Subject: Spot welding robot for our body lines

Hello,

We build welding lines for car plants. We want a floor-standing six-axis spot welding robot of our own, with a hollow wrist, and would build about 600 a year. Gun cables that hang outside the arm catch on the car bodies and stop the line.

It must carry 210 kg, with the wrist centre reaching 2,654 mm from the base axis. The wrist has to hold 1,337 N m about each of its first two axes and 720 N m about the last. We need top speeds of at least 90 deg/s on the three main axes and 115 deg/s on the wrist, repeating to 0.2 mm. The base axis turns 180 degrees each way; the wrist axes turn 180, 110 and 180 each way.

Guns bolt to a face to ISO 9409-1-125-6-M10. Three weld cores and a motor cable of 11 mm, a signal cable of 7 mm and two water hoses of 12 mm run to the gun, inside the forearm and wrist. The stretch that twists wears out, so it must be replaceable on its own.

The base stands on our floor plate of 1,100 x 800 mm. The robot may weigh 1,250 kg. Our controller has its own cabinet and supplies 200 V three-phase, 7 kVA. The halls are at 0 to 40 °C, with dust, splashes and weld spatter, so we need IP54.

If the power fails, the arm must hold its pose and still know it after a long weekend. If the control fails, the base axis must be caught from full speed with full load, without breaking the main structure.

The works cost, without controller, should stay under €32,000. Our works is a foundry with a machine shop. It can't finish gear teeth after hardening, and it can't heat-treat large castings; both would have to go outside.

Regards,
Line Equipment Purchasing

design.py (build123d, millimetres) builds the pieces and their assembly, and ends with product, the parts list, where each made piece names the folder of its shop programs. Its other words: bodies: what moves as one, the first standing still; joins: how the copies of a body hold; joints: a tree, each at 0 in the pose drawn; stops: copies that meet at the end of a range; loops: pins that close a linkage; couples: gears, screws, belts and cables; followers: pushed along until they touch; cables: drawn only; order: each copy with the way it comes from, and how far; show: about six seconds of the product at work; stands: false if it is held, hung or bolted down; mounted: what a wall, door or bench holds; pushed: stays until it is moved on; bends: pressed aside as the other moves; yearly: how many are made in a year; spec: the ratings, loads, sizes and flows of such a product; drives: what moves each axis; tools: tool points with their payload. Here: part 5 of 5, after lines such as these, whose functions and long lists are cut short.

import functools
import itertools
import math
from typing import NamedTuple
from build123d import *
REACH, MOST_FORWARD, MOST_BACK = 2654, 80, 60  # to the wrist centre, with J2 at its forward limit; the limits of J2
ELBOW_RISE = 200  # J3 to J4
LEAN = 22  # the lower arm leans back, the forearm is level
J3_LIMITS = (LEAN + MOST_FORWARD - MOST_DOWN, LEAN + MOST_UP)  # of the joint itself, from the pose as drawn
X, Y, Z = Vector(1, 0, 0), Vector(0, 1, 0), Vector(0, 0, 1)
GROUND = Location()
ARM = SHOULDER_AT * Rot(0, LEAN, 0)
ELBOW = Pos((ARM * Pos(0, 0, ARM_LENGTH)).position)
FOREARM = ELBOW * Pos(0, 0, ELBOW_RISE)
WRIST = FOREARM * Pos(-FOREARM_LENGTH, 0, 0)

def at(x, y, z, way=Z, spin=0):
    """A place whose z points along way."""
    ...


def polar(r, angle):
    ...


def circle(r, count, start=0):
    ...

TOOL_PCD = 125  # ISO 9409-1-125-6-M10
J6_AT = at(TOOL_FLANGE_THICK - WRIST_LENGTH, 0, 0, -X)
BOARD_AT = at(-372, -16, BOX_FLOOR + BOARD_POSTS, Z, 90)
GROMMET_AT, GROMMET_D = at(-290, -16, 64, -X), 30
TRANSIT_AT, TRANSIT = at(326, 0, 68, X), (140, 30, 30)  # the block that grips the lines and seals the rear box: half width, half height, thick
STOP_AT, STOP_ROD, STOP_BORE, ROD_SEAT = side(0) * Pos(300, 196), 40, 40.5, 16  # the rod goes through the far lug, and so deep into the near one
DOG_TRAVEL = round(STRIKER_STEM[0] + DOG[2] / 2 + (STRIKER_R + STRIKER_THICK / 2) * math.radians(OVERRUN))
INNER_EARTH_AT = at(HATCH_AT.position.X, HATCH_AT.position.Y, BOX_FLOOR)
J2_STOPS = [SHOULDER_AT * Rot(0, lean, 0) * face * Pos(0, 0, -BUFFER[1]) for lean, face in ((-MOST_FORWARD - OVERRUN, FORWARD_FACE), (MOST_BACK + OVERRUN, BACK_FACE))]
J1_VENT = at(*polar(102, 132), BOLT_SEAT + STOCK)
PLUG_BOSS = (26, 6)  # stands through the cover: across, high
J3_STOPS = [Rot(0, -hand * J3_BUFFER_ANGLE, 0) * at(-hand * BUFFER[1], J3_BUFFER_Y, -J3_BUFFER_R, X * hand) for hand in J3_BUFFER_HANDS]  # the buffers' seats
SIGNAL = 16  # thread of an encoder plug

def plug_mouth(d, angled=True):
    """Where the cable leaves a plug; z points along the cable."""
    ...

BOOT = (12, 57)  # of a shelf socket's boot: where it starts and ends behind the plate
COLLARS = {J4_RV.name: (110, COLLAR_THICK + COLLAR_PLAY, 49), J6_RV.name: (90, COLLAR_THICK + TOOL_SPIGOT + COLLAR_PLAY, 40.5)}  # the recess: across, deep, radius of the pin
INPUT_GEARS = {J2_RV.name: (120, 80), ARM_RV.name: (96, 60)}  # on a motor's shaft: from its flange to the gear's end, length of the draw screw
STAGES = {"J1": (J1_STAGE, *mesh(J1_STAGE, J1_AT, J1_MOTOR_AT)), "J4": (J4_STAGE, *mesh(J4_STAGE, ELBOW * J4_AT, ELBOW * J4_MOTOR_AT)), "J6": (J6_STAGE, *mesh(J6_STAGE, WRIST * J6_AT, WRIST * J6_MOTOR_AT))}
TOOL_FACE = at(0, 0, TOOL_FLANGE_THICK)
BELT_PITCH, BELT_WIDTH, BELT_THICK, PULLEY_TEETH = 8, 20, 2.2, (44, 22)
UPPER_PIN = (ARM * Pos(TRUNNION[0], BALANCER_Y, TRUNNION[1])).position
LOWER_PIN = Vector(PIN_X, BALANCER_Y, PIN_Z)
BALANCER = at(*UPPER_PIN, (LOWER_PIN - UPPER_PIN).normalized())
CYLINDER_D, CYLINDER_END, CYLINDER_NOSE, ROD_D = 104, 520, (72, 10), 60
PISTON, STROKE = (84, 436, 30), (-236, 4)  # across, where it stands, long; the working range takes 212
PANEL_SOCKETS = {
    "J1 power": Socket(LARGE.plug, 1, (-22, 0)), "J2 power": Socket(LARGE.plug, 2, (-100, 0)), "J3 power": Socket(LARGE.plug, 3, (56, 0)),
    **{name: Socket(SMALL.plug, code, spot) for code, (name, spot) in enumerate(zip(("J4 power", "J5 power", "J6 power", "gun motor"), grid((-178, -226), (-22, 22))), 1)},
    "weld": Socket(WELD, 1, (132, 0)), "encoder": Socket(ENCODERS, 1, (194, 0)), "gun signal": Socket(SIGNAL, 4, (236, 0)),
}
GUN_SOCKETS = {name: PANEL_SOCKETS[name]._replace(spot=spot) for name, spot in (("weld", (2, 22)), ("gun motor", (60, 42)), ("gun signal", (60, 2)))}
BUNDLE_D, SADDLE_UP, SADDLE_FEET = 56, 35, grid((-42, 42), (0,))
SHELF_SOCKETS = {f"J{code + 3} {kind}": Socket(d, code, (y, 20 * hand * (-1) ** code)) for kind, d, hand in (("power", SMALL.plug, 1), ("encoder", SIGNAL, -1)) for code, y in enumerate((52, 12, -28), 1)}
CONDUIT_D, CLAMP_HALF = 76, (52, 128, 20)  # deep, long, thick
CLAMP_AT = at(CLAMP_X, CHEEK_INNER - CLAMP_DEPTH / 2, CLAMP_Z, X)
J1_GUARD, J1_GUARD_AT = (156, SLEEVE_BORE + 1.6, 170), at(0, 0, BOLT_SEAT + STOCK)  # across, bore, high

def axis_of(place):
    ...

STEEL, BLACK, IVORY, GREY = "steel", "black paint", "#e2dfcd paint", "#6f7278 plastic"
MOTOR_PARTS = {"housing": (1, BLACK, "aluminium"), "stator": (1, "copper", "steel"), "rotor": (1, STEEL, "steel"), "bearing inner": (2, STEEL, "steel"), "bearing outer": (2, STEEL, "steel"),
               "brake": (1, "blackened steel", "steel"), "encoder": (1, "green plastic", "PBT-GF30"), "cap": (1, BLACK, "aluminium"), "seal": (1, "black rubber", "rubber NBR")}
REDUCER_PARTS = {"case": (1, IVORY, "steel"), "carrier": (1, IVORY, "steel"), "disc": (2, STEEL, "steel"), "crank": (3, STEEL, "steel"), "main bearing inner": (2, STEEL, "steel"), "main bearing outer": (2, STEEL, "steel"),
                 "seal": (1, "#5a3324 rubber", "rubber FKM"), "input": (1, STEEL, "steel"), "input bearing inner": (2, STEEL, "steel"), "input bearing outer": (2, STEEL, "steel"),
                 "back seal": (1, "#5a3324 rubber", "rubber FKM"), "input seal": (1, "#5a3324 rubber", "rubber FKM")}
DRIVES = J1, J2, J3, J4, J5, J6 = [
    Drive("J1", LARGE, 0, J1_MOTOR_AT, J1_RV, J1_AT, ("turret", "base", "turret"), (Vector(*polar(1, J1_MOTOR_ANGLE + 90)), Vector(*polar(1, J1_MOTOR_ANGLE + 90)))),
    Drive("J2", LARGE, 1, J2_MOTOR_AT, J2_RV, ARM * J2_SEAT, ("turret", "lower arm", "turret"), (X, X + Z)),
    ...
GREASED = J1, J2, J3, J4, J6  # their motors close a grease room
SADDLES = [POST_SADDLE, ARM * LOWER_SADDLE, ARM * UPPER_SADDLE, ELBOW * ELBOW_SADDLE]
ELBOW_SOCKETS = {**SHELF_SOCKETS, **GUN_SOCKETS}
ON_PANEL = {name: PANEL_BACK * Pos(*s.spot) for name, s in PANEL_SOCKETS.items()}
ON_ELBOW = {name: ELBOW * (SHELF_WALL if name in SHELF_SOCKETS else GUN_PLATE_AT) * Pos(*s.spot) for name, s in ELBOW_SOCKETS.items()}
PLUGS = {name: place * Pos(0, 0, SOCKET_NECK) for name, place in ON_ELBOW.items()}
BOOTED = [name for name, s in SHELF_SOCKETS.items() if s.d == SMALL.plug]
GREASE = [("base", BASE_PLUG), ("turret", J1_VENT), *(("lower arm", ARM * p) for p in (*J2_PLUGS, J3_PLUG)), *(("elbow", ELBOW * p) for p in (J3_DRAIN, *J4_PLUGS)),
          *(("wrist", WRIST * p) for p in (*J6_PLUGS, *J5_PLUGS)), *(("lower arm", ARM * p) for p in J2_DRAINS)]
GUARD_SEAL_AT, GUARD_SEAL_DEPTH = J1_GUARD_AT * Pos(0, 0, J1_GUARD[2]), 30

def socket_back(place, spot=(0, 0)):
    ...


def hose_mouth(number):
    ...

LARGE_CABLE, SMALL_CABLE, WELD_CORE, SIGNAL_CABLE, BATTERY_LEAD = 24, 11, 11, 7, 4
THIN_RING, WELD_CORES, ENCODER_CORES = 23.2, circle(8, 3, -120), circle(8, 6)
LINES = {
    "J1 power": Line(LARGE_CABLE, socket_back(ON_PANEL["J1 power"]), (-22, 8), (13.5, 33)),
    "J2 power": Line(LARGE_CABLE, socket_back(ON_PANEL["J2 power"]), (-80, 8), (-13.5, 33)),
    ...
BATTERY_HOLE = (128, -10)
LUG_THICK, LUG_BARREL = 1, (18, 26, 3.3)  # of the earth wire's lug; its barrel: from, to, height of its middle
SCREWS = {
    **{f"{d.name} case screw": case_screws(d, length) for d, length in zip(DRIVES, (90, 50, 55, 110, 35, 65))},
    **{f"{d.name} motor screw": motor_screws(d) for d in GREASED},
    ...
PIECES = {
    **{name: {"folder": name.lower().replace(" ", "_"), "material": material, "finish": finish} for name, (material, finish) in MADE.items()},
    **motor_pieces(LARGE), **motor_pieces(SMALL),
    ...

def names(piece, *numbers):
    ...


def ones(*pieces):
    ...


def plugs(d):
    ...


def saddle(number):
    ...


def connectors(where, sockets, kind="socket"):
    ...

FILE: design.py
BODIES = {
    "base": [*ones("Base", "J1 cable tube", "Front lid", "Lid gasket", "Hatch", "Hatch gasket", "Connector panel", "Panel gasket", "Transit block", "Battery board", "Grommet", "Earth lug", "J1 tube O-ring"),
             *ones("Drain plug", "Water plate", "Stop rod"), "Pin lock screw-2", *connectors("Panel", PANEL_SOCKETS), *(n for piece in ("Crush tube", "Crush tube screw", "Water coupling", "Coupling nut", "Hose end") for n in names(piece, 1, 2))],
    "turret": [*ones("Turret", "J1 tube seal", "J1 cable guard", "Guard seal", "Striker", "Cable post", "Lower pin", "Pin cap", "Pin lock screw"), *names("Buffer", 1, 2), *saddle(1)],
    "lower arm": [*ones("Lower arm", "Shoulder cover", "Upper pin", "Upper bracket", "Lower bracket"), *saddle(2), *saddle(3)],
    "elbow": [*ones("Elbow housing", "J4 tube seal", "Elbow bracket", "Connector shelf", "Gun plate", "Junction lid", "Zero mark"), *saddle(4), *connectors("Elbow", ELBOW_SOCKETS), *connectors("Elbow", ELBOW_SOCKETS, "plug"),
              *names("Buffer", 3, 4), *names("Socket boot", 1, 2, 3), *names("Gun coupling", 1, 2), *names("Coupling nut", 3, 4), *names("Hose end", 3, 4, 5, 6)],
    "forearm": [*ones("Forearm", "J4 cable tube", "Tube pin", "Belt", "Belt gasket", "Belt cover", "Motor rail", "Conduit bar"), *names("Spacer", 1, 2, 3, 4), *names("Conduit clamp", 1, 2), *names("Web plug", 1, 2, 3), "Zero mark-2"],
    "wrist": ones("Wrist body", "J6 tube seal", "Motor guard"),
    "flange": [*ones("Tool flange", "J6 liner"), "Tube pin-2"],
    "cylinder": ones("Gas cylinder", "Upper bush", "Balancer sleeve", "Rod boot"),
    "rod": ones("Gas rod", "Rod eye", "Lower bush"),
    "dog": ones("Stop dog"),
    "J1 input": ["J1 wheel-1"], "J4 input": ["J4 wheel-1"], "J6 input": ["J6 wheel-1"], "J5 input": ["Large pulley-1", "Small washer-3"],
    "J1 rotor": ["J1 pinion-1", "Large washer-1"], "J2 rotor": [], "J3 rotor": [], "J4 rotor": ["J4 pinion-1", "Small washer-1"], "J5 rotor": ["Small pulley-1", "Small washer-4"], "J6 rotor": ["J6 pinion-1", "Small washer-2"],
}
for drive in DRIVES:
    BODIES[drive.links[0]] += drive.of_motor("housing", "stator", "bearing outer", "brake", "encoder", "cap", "seal") + plugs(drive)
    BODIES[f"{drive.name} rotor"] += drive.of_motor("rotor", "bearing inner")
    BODIES[drive.links[1]] += drive.of_reducer("case", "main bearing outer", "seal", "back seal", "O-ring") + drive.dowels[:1]
    BODIES[drive.links[2]] += drive.of_reducer("carrier", "carrier O-ring", "disc", "crank", "main bearing inner", "input bearing outer", "input seal") + drive.dowels[1:]
    BODIES[drive.input_body] += drive.of_reducer("input", "input bearing inner")
for drive in GREASED:
    BODIES[drive.links[0]] += ones(f"{drive.name} motor O-ring")
for name, group in SCREWS.items():
    BODIES[group.body] += names(name)
for number, (body, _) in enumerate(GREASE, 1):
    BODIES[body] += names("Grease plug", number)

# Each axis: the link that it is on, the link that it moves, its direction, its range from the pose as drawn, its speed.
# The ranges are the controller's; J1, J2 and J3 meet their stops just past theirs. The J3 stop keeps forearm and wrist off the lower arm, however they are turned;
# the controller keeps them off the turret, the base and the floor
AXES = {
    "J1": ("base", "turret", Z, (-180, 180), 115),
    "J2": ("turret", "lower arm", Y, (-MOST_FORWARD - LEAN, MOST_BACK - LEAN), 94),
    "J3": ("lower arm", "elbow", Y, J3_LIMITS, 113),
    "J4": ("elbow", "forearm", X, (-210, 210), 130),
    "J5": ("forearm", "wrist", Y, (-125, 125), 130),
    "J6": ("wrist", "flange", X, (-210, 210), 205),
}
# The speeds are the highest; the controller lowers them where the load asks more than the motor's power
EFFICIENCY, OVERLOAD = 0.85, 2.5


def hinge(name, parent, child, point, axis, **more):
    return {"name": name, "type": "hinge", "on": parent, "moves": child, "at": list(point), "axis": list(axis), **more}


JOINTS, COUPLES, RATINGS = [], [], []
for drive in DRIVES:
    parent, child, way, limits, speed = AXES[drive.name]
    rotor, first = f"{drive.name} rotor", 1
    ratio = {"J1": drive.rv.ratio - 1, "J2": 1 - drive.rv.ratio, "J3": -drive.rv.ratio}.get(drive.name, drive.rv.ratio)  # the J1 and J2 motors ride on the carrier; J2 and J3 turn their case
    JOINTS += [hinge(drive.name, parent, child, drive.rv_at.position, way, range=list(limits)), hinge(rotor, drive.links[0], rotor, drive.motor_at.position, way)]
    COUPLES.append({"follows": drive.input_body, "drive": drive.name, "ratio": ratio, "between": [*drive.of_reducer("input"), drive.of_reducer("crank")[0]], "unit": True})
    if drive.input_body != rotor:
        JOINTS.append(hinge(drive.input_body, drive.links[0], drive.input_body, drive.rv_at.position, way))
    if drive.name in STAGES:
        first = STAGES[drive.name][0].wheel / STAGES[drive.name][0].pinion
        COUPLES.append({"follows": rotor, "drive": drive.input_body, "ratio": -first, "between": ones(f"{drive.name} pinion", f"{drive.name} wheel")})
    elif drive is J5:
        first = PULLEY_TEETH[0] / PULLEY_TEETH[1]
        COUPLES.append({"follows": rotor, "drive": drive.input_body, "between": ones("Small pulley", "Large pulley"), "belt": "Belt-1"})
    torque = round(drive.motor.torque * abs(ratio) * first * EFFICIENCY)
    RATINGS.append({"joint": drive.name, "by": drive.of_motor("stator", "rotor"), "rated": torque, "peak": min(round(OVERLOAD * torque), drive.rv.most), "speed": speed, "brake": True})
JOINTS += [
    hinge("balancer swing", "lower arm", "cylinder", UPPER_PIN, Y, range=[-14, 23]),
    {"name": "balancer stroke", "type": "slide", "on": "cylinder", "moves": "rod", "at": list((BALANCER * Pos(0, 0, CYLINDER_END)).position), "axis": list(axis_of(BALANCER)), "range": list(STROKE)},
    {"name": "dog", "type": "slide", "on": "base", "moves": "dog", "at": list(STOP_AT.position), "axis": list(Y), "range": [-DOG_TRAVEL, DOG_TRAVEL]},
]

# ================================================================ Cables
# Supply: the controller's cabinet (200 V three-phase, 7 kVA, 40 A breaker) is left out; its cables plug into the base's panel.
#   200 V from six servo amplifiers: J1 to J3, 42 A rated and 83 A for seconds (the reducers' limit), on 16 mm2 and 150 A contacts;
#   J4 to J6, 16 A and 40 A, on 2.5 mm2 and 45 A contacts. Each motor has a cable and a coded socket of its own.
#   The cores are insulated for 90 C: at 40 C and bundled in the harness (x 0.6) 16 mm2 bears 54 A, 2.5 mm2 17 A.
#   24 V, 6 A from the brake unit: a pair in each power cable. The brakes close by springs when the stop circuit drops the contactors.
#   Earth: a core in each power cable earths its motor and that motor's link; the base has a wire with a lug on a screw of its own, and a second screw for the plant's earth.
#   5 V, 1.5 A from the servo board: one encoder cable to each motor, with its thermistor pair. All six start at one socket,
#   where 3.6 V from the battery board's cells is bridged to each and keeps the counts; each encoder reads that voltage and warns at 3.1 V.
#   The pendant's and the cabinet's stop buttons cut the 200 V and the 24 V on two channels.
#   Weld current from the weld timer, 500 V, 200 A in pulses and 90 A thermal: two cores and an earth of 25 mm2, on 150 A contacts.
#   The gun's motor, 200 V, 10 A and 25 A, and its encoder and sensors, 5 V and 24 V, have a cable each.
#   These and the water's flow and return run through J1 to the gun's plate on the elbow. From its plugs a front pack of lines made for 360 degrees of twist a metre
#   lies loose in its conduit through J4 and J6, and leaves by the tool flange's bore; its tails of 500 go on to the gun, and are not drawn.
#   J4 and J6 together put 420 degrees into these 1.9 m, 220 a metre. Ties, sleeves and conduits are drawn as cords
def spots(body, frame, *points):
    return [(body, (frame * Pos(point)).position) for point in points]


def headings(route):
    points = [p for _, p, *_ in route]
    ways = [(b - a).normalized() for a, b in zip(points, points[1:])]
    return [stop[2] if len(stop) > 2 else (a + b).normalized() for stop, a, b in zip(route, ways[:1] + ways, ways + ways[-1:])]


def strand(route, u, v):
    """A line that runs beside the route, offset by u and v."""
    across, line = Z, []
    for (body, point, *_), way in zip(route, headings(route)):
        across = (across - way * across.dot(way)).normalized()
        line.append((body, point + across * u + way.cross(across) * v, way))
    return line


def leaves(body, place):
    return [(body, place.position, axis_of(place))]


def enters(body, place):
    return [(body, place.position, -axis_of(place))]


def to_power(d):
    return enters(d.links[0], d.power_plug * plug_mouth(d.motor.plug))


def to_encoder(d):
    return enters(d.links[0], d.encoder_plug * plug_mouth(SIGNAL, False))


def through_transit(hole):
    return [enters("base", TRANSIT_AT * Pos(*hole, z))[0] for z in (2, -TRANSIT[2] - 8)]


def up_j1(line):
    """From its socket through the transit block, under the J1 reducer, up its tube and through the guard's seal."""
    (x, y), top = line.spot, GUARD_SEAL_AT.position.Z
    under = [*through_transit(line.transit), ("base", Vector(x + 96, y, 38), -X)] if line.transit else [("base", Vector(x, y + 96, 56), -Y)]
    return [*leaves("base", line.start), *under, *(("base", Vector(x, y, z), Z) for z in (134, 365)), *(("turret", Vector(x, y, z), Z) for z in (top - GUARD_SEAL_DEPTH - 4, top + 5))]


def cable(d, *parts, finish="black rubber"):
    route = [stop for part in parts for stop in part]
    return {"d": d, "finish": finish, "through": [[body, [round(v, 1) for v in point], [round(v, 3) for v in way]] for (body, point, *_), way in zip(route, headings(route))]}


def through_saddle(body, place):
    frame = Plane(place * Pos(0, 0, SADDLE_UP))
    return [(body, frame.origin, frame.y_dir)]


# The sleeved harness: from the turret's post in a low loop that is long enough for J2 at 80 degrees, up the lower arm, in a second loop to the elbow
HARNESS = [
    ("turret", Vector(146, -104, 566), Vector(4, -7, -5).normalized()), *spots("turret", GROUND, (158, -178, 506)), *through_saddle("turret", SADDLES[0]),
    *spots("turret", GROUND, (112, -358, 498), (10, -424, 518), (-136, -490, 510), (-222, -494, 544), (-256, -448, 618)),
    *spots("lower arm", ARM, (76, -334, 138)), *through_saddle("lower arm", SADDLES[1]),
    *spots("lower arm", ARM, (49, -320, 338), (51, -323, 430), (43, -323, 596), (31, -320, 720)), *through_saddle("lower arm", SADDLES[2]),
    *spots("lower arm", ARM, (38, -320, 950), (74, -316, 1066), (62, -316, 1124)),
    *spots("elbow", ELBOW, (2, -318, -2), (-80, -336, 80)), *through_saddle("elbow", SADDLES[3]), *spots("elbow", ELBOW, (-127, -337, 218)),
]
PLUG_ENDS = {name: place * plug_mouth(ELBOW_SOCKETS[name].d, False) for name, place in PLUGS.items()}


def to_elbow(line):
    u, v = line.strand
    return [*up_j1(line), *strand([("turret", Vector(74, -40, 610), Vector(*polar(1, -24))), *HARNESS], u, v),
            *spots("elbow", ELBOW, (-144 + v, -300, 286 + u / 2), (-120 + v, -222, 308 + u / 2), (-44, -162 + v / 2, 280 + u / 3))]


def to_shelf(name, out):
    """Up behind the elbow, out so far, to the back of its socket on the shelf, through its boot if it has one."""
    line, socket = LINES[name], ON_ELBOW[name]
    _, y, z = (ELBOW.inverse() * socket).position
    return cable(line.d, to_elbow(line), spots("elbow", ELBOW, (36 + out / 2, -116 - out / 3, 284), (84 + out, y / 3 - 56, 332), (96 + out, y - 8, z - 44)),
                 enters("elbow", socket * Pos(0, 0, -BOOT[1]) * Rot(180, 0, 0)) * (name in BOOTED), enters("elbow", socket_back(socket)))


def through_j4(name, y, z, lift):
    """From the shelf in a loop that takes up the twist, and forward through J4 at y, z."""
    _, start, high = (ELBOW.inverse() * PLUG_ENDS[name]).position
    return [*leaves("elbow", PLUG_ENDS[name]), *spots("elbow", ELBOW, (-150, start, (high + 436) / 2 + lift), (-218 + start / 2, start / 2 + 42, 420 + lift), (-180 + start / 3, 108, 384 + lift), (-90, 100, 366 + lift), (-34, 46 + y / 2, 326 + lift), (-48, y, 246 + z)),
            ("elbow", (ELBOW * Pos(-130, y, ELBOW_RISE + z)).position, -X), ("forearm", (FOREARM * Pos(-380, y, z)).position, -X)]


def in_conduit(y, z):
    """Through the forearm's clamp, at y, z from its middle."""
    return enters("forearm", FOREARM * CLAMP_AT * Pos(y, z))


# The gun's conduit: from the J4 tube through the forearm's clamp and the wrist to the tool flange's open bore
SERVICES = [("elbow", (FOREARM * Pos(-130, 0, -6)).position, -X), ("forearm", (FOREARM * Pos(-400, 0, -6)).position, -X), *spots("forearm", FOREARM, (-720, 28, -2)), *in_conduit(0, -8),
            *(("wrist", (WRIST * Pos(x, 0, 0)).position, -X) for x in (20, -100)), *leaves("flange", J6.rv_at * Pos(0, 0, -20))]
GUN_LINES = dict(zip(("weld 3", "weld 2", "return", "flow", "weld 1", "gun signal", "gun motor"), [(0, 0), *circle(13, 6)]))  # where they lie in it
GUN_BREAKS = {  # where each ends behind the gun's plate, and where it starts again
    **{f"weld {k + 1}": (socket_back(ON_ELBOW["weld"], spot), PLUG_ENDS["weld"] * Pos(*spot)) for k, spot in enumerate(WELD_CORES)},
    **{name: (socket_back(ON_ELBOW[name]), PLUG_ENDS[name]) for name in ("gun motor", "gun signal")},
    **{name: (hose_mouth(2 + k), hose_mouth(4 + k)) for k, name in enumerate(("flow", "return"))},
}


def to_gun_plate(name):
    """Over the J3 strikers' way, past the plate, and in a half turn to its back."""
    end = GUN_BREAKS[name][0]
    x, y, z = (ELBOW.inverse() * end).position
    lane = -132
    r = min((y - lane) / 2 - 1, 50)
    return cable(LINES[name].d, to_elbow(LINES[name]), spots("elbow", ELBOW, (56, lane + 2, (z + 286) / 2)),
                 [("elbow", (ELBOW * Pos(x + out, across, z)).position, way) for out, across, way in ((0, lane, X), (r, lane + r, Y), (r, y - r, Y))], enters("elbow", end))


def tie(body, place, across=BUNDLE_D, d=4, finish="black plastic"):
    """A cable tie, a band or a seam round something so wide."""
    frame = Plane(place)
    return cable(d, [(body, frame.from_local_coords(polar(across / 2 + d / 4, a)), frame.from_local_coords(polar(1, a + 90)) - frame.origin) for a in range(0, 361, 60)], finish=finish)


def marker(lead, stop):
    """The white band that names a lead, at a stop of its way."""
    body, point, way = lead["through"][stop]
    return tie(body, at(*point, Vector(way).normalized()), lead["d"], 3, "white plastic")


WRIST_LEADS = [
    cable(SMALL_CABLE, through_j4("J5 power", -22, 14, 0), spots("forearm", FOREARM, (-600, -30, 16), (-730, -40, 22), (-800, -26, 8)), to_power(J5)),
    cable(SIGNAL_CABLE, through_j4("J5 encoder", -8, 24, -8), spots("forearm", FOREARM, (-600, -16, 34), (-710, -22, 44)), to_encoder(J5)),
    cable(SMALL_CABLE, through_j4("J6 power", 8, 25, 14), spots("forearm", FOREARM, (-720, 12, 26)), in_conduit(-12, 24),
          spots("wrist", WRIST, (178, 18, 12), (148, -40, -28), (142, -90, -4), (122, -94, 58), (50, -60, 80)), to_power(J6)),
    cable(SIGNAL_CABLE, through_j4("J6 encoder", 22, 16, 6), spots("forearm", FOREARM, (-722, 36, 26)), in_conduit(4, 26),
          spots("wrist", WRIST, (176, 30, 32), (130, -20, -30), (100, -84, -18), (100, -112, 44), (62, -114, 60)), to_encoder(J6)),
]
CABLES = [
    cable(BUNDLE_D, HARNESS, finish="#d4d6dc plastic"),
    *(tie("lower arm", ARM * Pos(spot) * Rot(0, lean, 0)) for spot, lean in (((49, -320, 363), 1), ((50, -322, 401), 1), ((47, -324, 540), -3), ((33, -320, 684), -6))),
    tie("elbow", ELBOW * at(-126, -337, 212) * Rot(0, -16, 0)),
    *(tie("turret", J1_GUARD_AT * Pos(0, 0, z), J1_GUARD[0], 3, GREY) for z in (2, 22)),
    tie("forearm", FOREARM * at(-650, 21, 4, X), CONDUIT_D, 8, "zinc steel"),  # the conduit's band
    # Base to J1 and J2, the earth wire, and the battery's lead
    cable(LARGE_CABLE, up_j1(LINES["J1 power"]), spots("turret", GROUND, (-2, 46, 600), (-36, 96, 650), (-102, 186, 642), (-96, 282, 608), (-38, 320, 600)), to_power(J1)),
    cable(SIGNAL_CABLE, up_j1(LINES["J1 encoder"]), spots("turret", GROUND, (22, 38, 600), (-14, 110, 632), (-82, 156, 624), (-78, 212, 622)), to_encoder(J1)),
    cable(LARGE_CABLE, up_j1(LINES["J2 power"]), spots("turret", GROUND, (-20, 44, 610), (-36, 106, 680), (-2, 212, 702), (-20, 310, 656)), to_power(J2)),
    cable(SIGNAL_CABLE, up_j1(LINES["J2 encoder"]), spots("turret", GROUND, (-27, 30, 630), (-36, 130, 720), (-104, 290, 756), (-172, 348, 748)), to_encoder(J2)),
    cable(6, leaves("base", socket_back(ON_PANEL["J2 power"], (-12, -14))), spots("base", GROUND, (388, -136, 58), (395, -182, 29)), enters("base", INNER_EARTH_AT * at(0, *LUG_BARREL[1:], Y)), finish="#8fae2c plastic"),
    cable(BATTERY_LEAD, leaves("base", BOARD_AT * Pos(0, -28, 10)), leaves("base", BOARD_AT * at(0, -42, 24, -Y)), enters("base", GROMMET_AT * Pos(0, 0, 6)), enters("base", GROMMET_AT * Pos(0, 0, -50)), spots("base", GROUND, (-118, 60, 40), (120, 92, 36)),
          [(body, point, -way) for body, point, way in through_transit(BATTERY_HOLE)[::-1]], enters("base", socket_back(ON_PANEL["encoder"]))),
    # Base to J3, to the elbow's shelf and to the gun
    cable(LARGE_CABLE, to_elbow(LINES["J3 power"]), spots("elbow", ELBOW, (48, -118, 262), (114, -32, 294), (128, 120, 282), (124, 222, 168)), to_power(J3)),
    cable(SIGNAL_CABLE, to_elbow(LINES["J3 encoder"]), spots("elbow", ELBOW, (62, -132, 280), (136, -30, 292), (110, 150, 300), (26, 240, 204)), to_encoder(J3)),
    *(to_shelf(f"J{k + 4} {kind}", out + 4 * k) for kind, out in (("power", 22), ("encoder", -8)) for k in range(3)),
    *(to_gun_plate(name) for name in GUN_LINES),
    *(cable(LINES[name].d, leaves("elbow", GUN_BREAKS[name][1]), strand(SERVICES, *spot)) for name, spot in GUN_LINES.items()),
    cable(44, SERVICES),
    cable(CONDUIT_D, [("forearm", (FOREARM * Pos(-400, 0, 2)).position, -X)], spots("forearm", FOREARM, (-720, 26, 4)), in_conduit(0, 0), spots("forearm", FOREARM, (-1000, 26, 0)), finish="black plastic"),
    # Shelf to J4, J5 and J6
    cable(SMALL_CABLE, leaves("elbow", PLUG_ENDS["J4 power"]), spots("elbow", ELBOW, (-160, 66, 440), (-236, 98, 408), (-280, 160, 380), (-224, 206, 356), (-90, 196, 336)), to_power(J4)),
    cable(SIGNAL_CABLE, leaves("elbow", PLUG_ENDS["J4 encoder"]), spots("elbow", ELBOW, (-148, 76, 416), (-230, 112, 398), (-268, 154, 382), (-222, 190, 358), (-60, 150, 352)), to_encoder(J4)),
    *WRIST_LEADS,
    *(marker(lead, stop) for lead in WRIST_LEADS for stop in (1, -2)),
]


# ================================================================ Order of assembly
def put(copies, way=None, travel=0, *further, **how):
    if further:
        return {"put": copies, "path": [list(way * travel), *map(list, further)], **how}
    return {"put": copies, **({"from": list(way), "travel": travel} if travel else {}), **how}


def screwed(*groups, then=()):
    """Each group goes in along its own axes; then is the rest of its way out, or gives it for a screw's place."""
    steps = []
    for name in groups:
        group, ways = SCREWS[name], {}
        for copy, place in zip(names(name), group.places):
            moves = [axis_of(place), *(then(place.position) if callable(then) else then)]
            ways.setdefault(tuple(tuple(round(v, 6) for v in move) for move in moves), []).append(copy)
        steps += [put(copies, Vector(way), group.length + 5, *rest) for (way, *rest), copies in ways.items()]
    return steps


def round_the_j5_motor(point):
    return [-Y * 50, X * 20, Z * (FOREARM.position.Z - 12 - point.Z), -Y * 300] if point.X > J5.motor_at.position.X else [-Y * 300]


def plugged(*bodies):
    """The grease plugs of these links; the J1 vent is reached from above, those of J6 from between the wrist's ribs."""
    steps = []
    for number, (body, place) in enumerate(GREASE, 1):
        further = [Z * 560] if place is J1_VENT else [X * 150, Z * math.copysign(250, place.position.Z - WRIST.position.Z)] if body == "wrist" and axis_of(place).X > 0.9 else []
        steps += [put(names("Grease plug", number), axis_of(place), 15, *further)] * (body in bodies)
    return steps


def built(name, steps, *way_in, **how):
    return [{"group": name, "steps": steps}, put([f"@{name}"], *way_in, **how)]


def coupled(unions, way, *numbers):
    """Unions go into a plate from way; their lock nuts and hose ends follow from behind."""
    return [put(names(unions, 1, 2), way, 35), put(names("Coupling nut", *numbers), -way, 25), put(names("Hose end", *numbers), -way, 15)]


def fit_reducer(d, travel, *further):
    """The reducer, with its O-rings and its wheel, goes over its dowel into the link that holds its case."""
    parts, way = [part for part in REDUCER_PARTS if part != "input" or d.rv.name not in INPUT_GEARS], axis_of(d.rv_at)
    steps = [put(d.of_reducer(*parts)), put(d.of_reducer("O-ring", "carrier O-ring"), in_place="opened")]
    if d.rv.name in COLLARS:
        steps.append(put(names("Tube pin", 1 + (d is J6)), way, 20))
    if d.name in STAGES:
        steps += [put(ones(f"{d.name} wheel"), axis_of(STAGES[d.name][2]), 40), *screwed(f"{d.name} wheel screw")]
    return [put(d.dowels[:1], way, travel), *built(f"{d.name} reducer", steps, way, travel, *further), *screwed(f"{d.name} case screw")]


def carrier_dowel(d):
    """Pressed into the link before it meets the carrier."""
    return put(d.dowels[1:], -axis_of(d.rv_at), 60)


def fit_motor(d, travel, *further, screws=()):
    way, steps = axis_of(d.motor_at), [put(d.of_motor(*MOTOR_PARTS))]
    if d in GREASED:
        steps.append(put(ones(f"{d.name} motor O-ring"), in_place="opened"))
    if d.name in STAGES:
        pinion_copy, washer = BODIES[f"{d.name} rotor"][:2]
        steps += [put([pinion_copy], way, 70), put([washer], way, 10), *screwed(f"{d.name} pinion screw")]
    elif d.rv.name in INPUT_GEARS:
        steps += [put(d.of_reducer("input"), way, 70), *screwed(f"{d.name} input screw")]
    return [*built(f"{d.name} motor", steps, -way, travel, *further), *screwed(f"{d.name} motor screw", then=screws), put(plugs(d)[:1], axis_of(d.power_plug), d.motor.plug / 2 + 2), put(plugs(d)[1:], axis_of(d.encoder_plug), 12)]


UP_THE_ARM, FORWARD = axis_of(ARM), -Plane(ARM).x_dir
BALANCER_SWING = 20  # it goes up the arm swung forward of its fork
ORDER = [
    put(ones("Base")),
    put(ones("J1 tube O-ring"), Z, 90), put(ones("J1 cable tube"), Z, 90), *screwed("Cable tube screw"),
    *fit_reducer(J1, 260),
    *built("turret", [put(ones("Turret")), put(ones("J1 tube seal"), -Z, 100), carrier_dowel(J1), put(ones("Striker"), -Z, 30), *screwed("Striker screw")], Z, 200),
    *screwed("J1 carrier screw"),
    put(names("Buffer", 1), axis_of(J2_STOPS[0]), 40), put(names("Buffer", 2), Z, 60),
    *built("guard", [put(ones("J1 cable guard")), put(ones("Guard seal"), Z, 40)], Z, 22, X * 60, Z * 300), *screwed("Cable guard screw"),
    *fit_motor(J1, 120),
    carrier_dowel(J2),
    *built("lower arm", [put(ones("Lower arm")), *fit_reducer(J2, 130), carrier_dowel(J3), *plugged("lower arm")], -Y, 96, UP_THE_ARM * 500),
    *screwed("J2 carrier screw"),
    *fit_motor(J2, 240),
    put(ones("Shoulder cover"), -Y, PLUG_BOSS[1] + 1, FORWARD * 450 - UP_THE_ARM * 10), *screwed("Shoulder cover screw"),
    *built("balancer", [
        put(ones("Gas cylinder", "Gas rod")), put(ones("Upper bush"), Y, 70), put(ones("Balancer sleeve"), axis_of(BALANCER), 500), put(ones("Rod boot"), axis_of(BALANCER), 300),
        put(ones("Rod eye"), axis_of(BALANCER), 40), put(ones("Lower bush"), Y, 70)],
        axis_of(Rot(0, BALANCER_SWING, 0) * BALANCER), 700, turn={"at": list(UPPER_PIN), "axis": list(Y), "angle": BALANCER_SWING}),
    put(ones("Upper pin"), Y, 200), *screwed("Upper pin screw"),
    *built("lower pin", [put(ones("Lower pin")), put(ones("Pin cap"), -Y, 10), *screwed("Pin cap screw")], -Y, 160), put(ones("Pin lock screw"), -X, 40),
    *built("elbow", [put(ones("Elbow housing")), *fit_reducer(J3, 130), *(put(names("Buffer", k), axis_of(p), 40) for k, p in enumerate(J3_STOPS, 3)), *fit_motor(J3, 120),
                     put(ones("J4 tube seal"), -X, 90), *fit_reducer(J4, 120), put(ones("J4 cable tube"), -X, 200), *fit_motor(J4, 80)], Y, 80),
    *screwed("J3 carrier screw", "J3 inner carrier screw"),
    *built("forearm", [put(ones("Forearm")), carrier_dowel(J4)], -X, 30), *screwed("J4 carrier screw", then=[-X * 900]), put(names("Web plug", 1, 2, 3), -Y, 20),
    *fit_reducer(J5, 130),
    *built("wrist", [put(ones("Wrist body")), carrier_dowel(J5), put(ones("J6 tube seal"), -X, 80), *fit_reducer(J6, 80), put(ones("J6 liner"), -X, 140),
                     *built("flange", [put(ones("Tool flange")), carrier_dowel(J6)], -X, 20), *screwed("J6 carrier screw"), *plugged("wrist")], -Y, 60),
    *screwed("J5 carrier screw"),
    *fit_motor(J6, 65, -Y * 200, screws=[X * 175, -Y * 200]),
    put(ones("Motor rail"), -Y, 20), *screwed("Rail screw"),
    *fit_motor(J5, 8, Z * 30 - Y * 45, Z * 50 - X * 30, -Y * 260, screws=round_the_j5_motor),
    put(ones("Large pulley", "Small pulley"), Y, 70), put(names("Small washer", 3, 4), Y, 20), *screwed("Large pulley screw", "Small pulley screw"), put(ones("Belt"), in_place="wound"),
    put(ones("Belt gasket"), Y, 20), put(ones("Belt cover"), Y, 20), *screwed("Belt cover screw"),
    *(put(copies, -Y, 240) for copies in (names("Spacer", 1, 2), names("Conduit clamp", 1), names("Conduit clamp", 2), names("Spacer", 3, 4), ones("Conduit bar"))), *screwed("Conduit bar screw"),
    put(ones("Motor guard"), -Y, 100), *screwed("Motor guard screw"),
    put(names("Zero mark", 1, 2), -Y, 20), *screwed("Elbow mark screw", "Forearm mark screw"),
    put(ones("Junction lid"), Y, 30), *screwed("Junction lid screw"),
    put(ones("Connector shelf"), Z, 30), *screwed("Shelf screw"),
    put(connectors("Elbow", SHELF_SOCKETS), X, 30), *screwed("Shelf socket screw"), put(names("Socket boot", 1, 2, 3), X, 35),
    *built("gun plate", [put(ones("Gun plate")), put(connectors("Elbow", GUN_SOCKETS), X, 40), *screwed("Weld socket screw", "Gun socket screw"), *coupled("Gun coupling", -X, 3, 4)], X, 60), *screwed("Gun plate screw"),
    put(connectors("Elbow", SHELF_SOCKETS, "plug"), -X, 30), put(connectors("Elbow", GUN_SOCKETS, "plug"), -X, 30, Z * 90, X * 200), put(names("Hose end", 5, 6), -X, 15),
    put(ones("Elbow bracket", "Upper bracket", "Lower bracket"), -Y, 60), *screwed("Elbow bracket screw", "Arm bracket screw"),
    put(ones("Cable post"), Z, 30), *screwed("Post screw"),
    put(saddle(1), X, 60), *(put(saddle(number), -Y, 60) for number in (2, 3, 4)), *screwed("Post saddle screw", "Arm saddle screw", "Elbow saddle screw"),
    put(ones("Stop dog"), X, 100), put(names("Crush tube", 1, 2), X, 100), put(ones("Stop rod"), Y, 360), put(names("Pin lock screw", 2), X, 40), put(names("Crush tube screw", 1, 2), X, 20),
    *screwed("Earth screw"), put(ones("Earth lug"), Z, 160), *screwed("Inner earth screw", then=[Z * 160]),
    put(ones("Grommet"), -X, 60, Z * 160), put(ones("Battery board"), Z, 160, -X * 200), *screwed("Board screw", then=[Z * 160]),
    put(ones("Transit block"), X, 35, Z * 9, X * 200), put(ones("Lid gasket", "Hatch gasket"), Z, 20), put(ones("Panel gasket"), X, 20),
    # The sockets come wired, and the hoses with their ends: each plate takes them in the open, and then shuts its window
    *built("panel", [put(ones("Connector panel")), put(connectors("Panel", PANEL_SOCKETS), -X, 40), *screwed("Panel large socket screw", "Panel small socket screw")], X, 60),
    *built("water plate", [put(ones("Water plate")), *coupled("Water coupling", Y, 1, 2)], Y, 80),
    put(ones("Front lid"), Z - X, 20), put(ones("Hatch"), Z, 20), *screwed("Front lid screw", "Hatch screw", "Panel screw", "Water plate screw"), put(ones("Drain plug"), Y, 20),
    *plugged("base", "turret", "elbow"),
]

product = {
    "name": "Six-axis spot welding robot, hollow wrist, 210 kg",
    "yearly": 600,
    "pieces": PIECES,
    "bodies": BODIES,
    "joins": [
        ["J1 tube seal-1", "Turret-1", "press"], ["J4 tube seal-1", "Elbow housing-1", "press"], ["J6 tube seal-1", "Wrist body-1", "press"],
        ["Grommet-1", "Base-1", "press"], ["Upper bush-1", "Gas cylinder-1", "press"], ["Lower bush-1", "Rod eye-1", "press"],
        ["Transit block-1", "Base-1", "press"], ["Guard seal-1", "J1 cable guard-1", "press"], *([f"Socket boot-{k}", copy, "press"] for k, copy in enumerate(connectors("Elbow", BOOTED), 1)),
        *([dowel, BODIES[link][0], "press"] for d in DRIVES for dowel, link in zip(d.dowels, d.links[1:])),
        *([pin, *d.of_reducer("carrier"), "press"] for pin, d in zip(names("Tube pin", 1, 2), (J4, J6))),
        ["Balancer sleeve-1", "Gas cylinder-1", "glue"], ["Rod boot-1", "Gas cylinder-1", "glue"],
    ],
    "joints": JOINTS,
    "couples": COUPLES,
    "loops": [{"between": ["rod", "turret"], "at": list(LOWER_PIN), "axis": list(Y)}],
    "followers": [{"joint": "dog", "between": ["Stop dog-1", "Striker-1"], "pushed": True}],
    "stops": [{"joint": "dog", "at": DOG_TRAVEL * hand, "between": ["Stop dog-1", f"Crush tube-{number}"]} for number, hand in enumerate((-1, 1), 1)],
    "bends": [["Rod boot-1", "Rod eye-1"]],
    "drives": RATINGS,
    "tools": [{"on": "Tool flange-1", "at": list((WRIST * J6_AT * TOOL_FACE).position), "payload_kg": 210}],
    "cables": CABLES,
    "order": ORDER,
    "show": [
        {"move": {"J1": 50, "J2": -55, "J3": 25, "J5": -55}, "seconds": 1.4},
        {"move": {"J1": 25, "J2": -62, "J3": 38, "J4": 45, "J5": -65, "J6": 110}, "seconds": 1},
        {"move": {"J1": -10, "J2": -48, "J3": 15, "J4": -50, "J5": -40, "J6": -120}, "seconds": 1.2},
        {"move": {"J1": -45, "J2": -35, "J3": 45, "J4": -90, "J5": 70, "J6": 0}, "seconds": 1.2},
        {"move": {"J1": 0, "J2": 0, "J3": 0, "J4": 0, "J5": 0, "J6": 0}, "seconds": 1.3},
    ],
    "stands": False,
    "mounted": ["Base-1"],
    "spec": {
        "grams": 1_100_000, "volts": 200, "ip": 54, "mates": [["Tool flange-1", f"PCD {TOOL_PCD}"]],
        "watts": 7000,  # the rating is 7 kVA
        "loads": [{"joint": joint, "newton_metres": torque} for joint, torque in (("J4", 1337), ("J5", 1337), ("J6", 720))],
    },
}
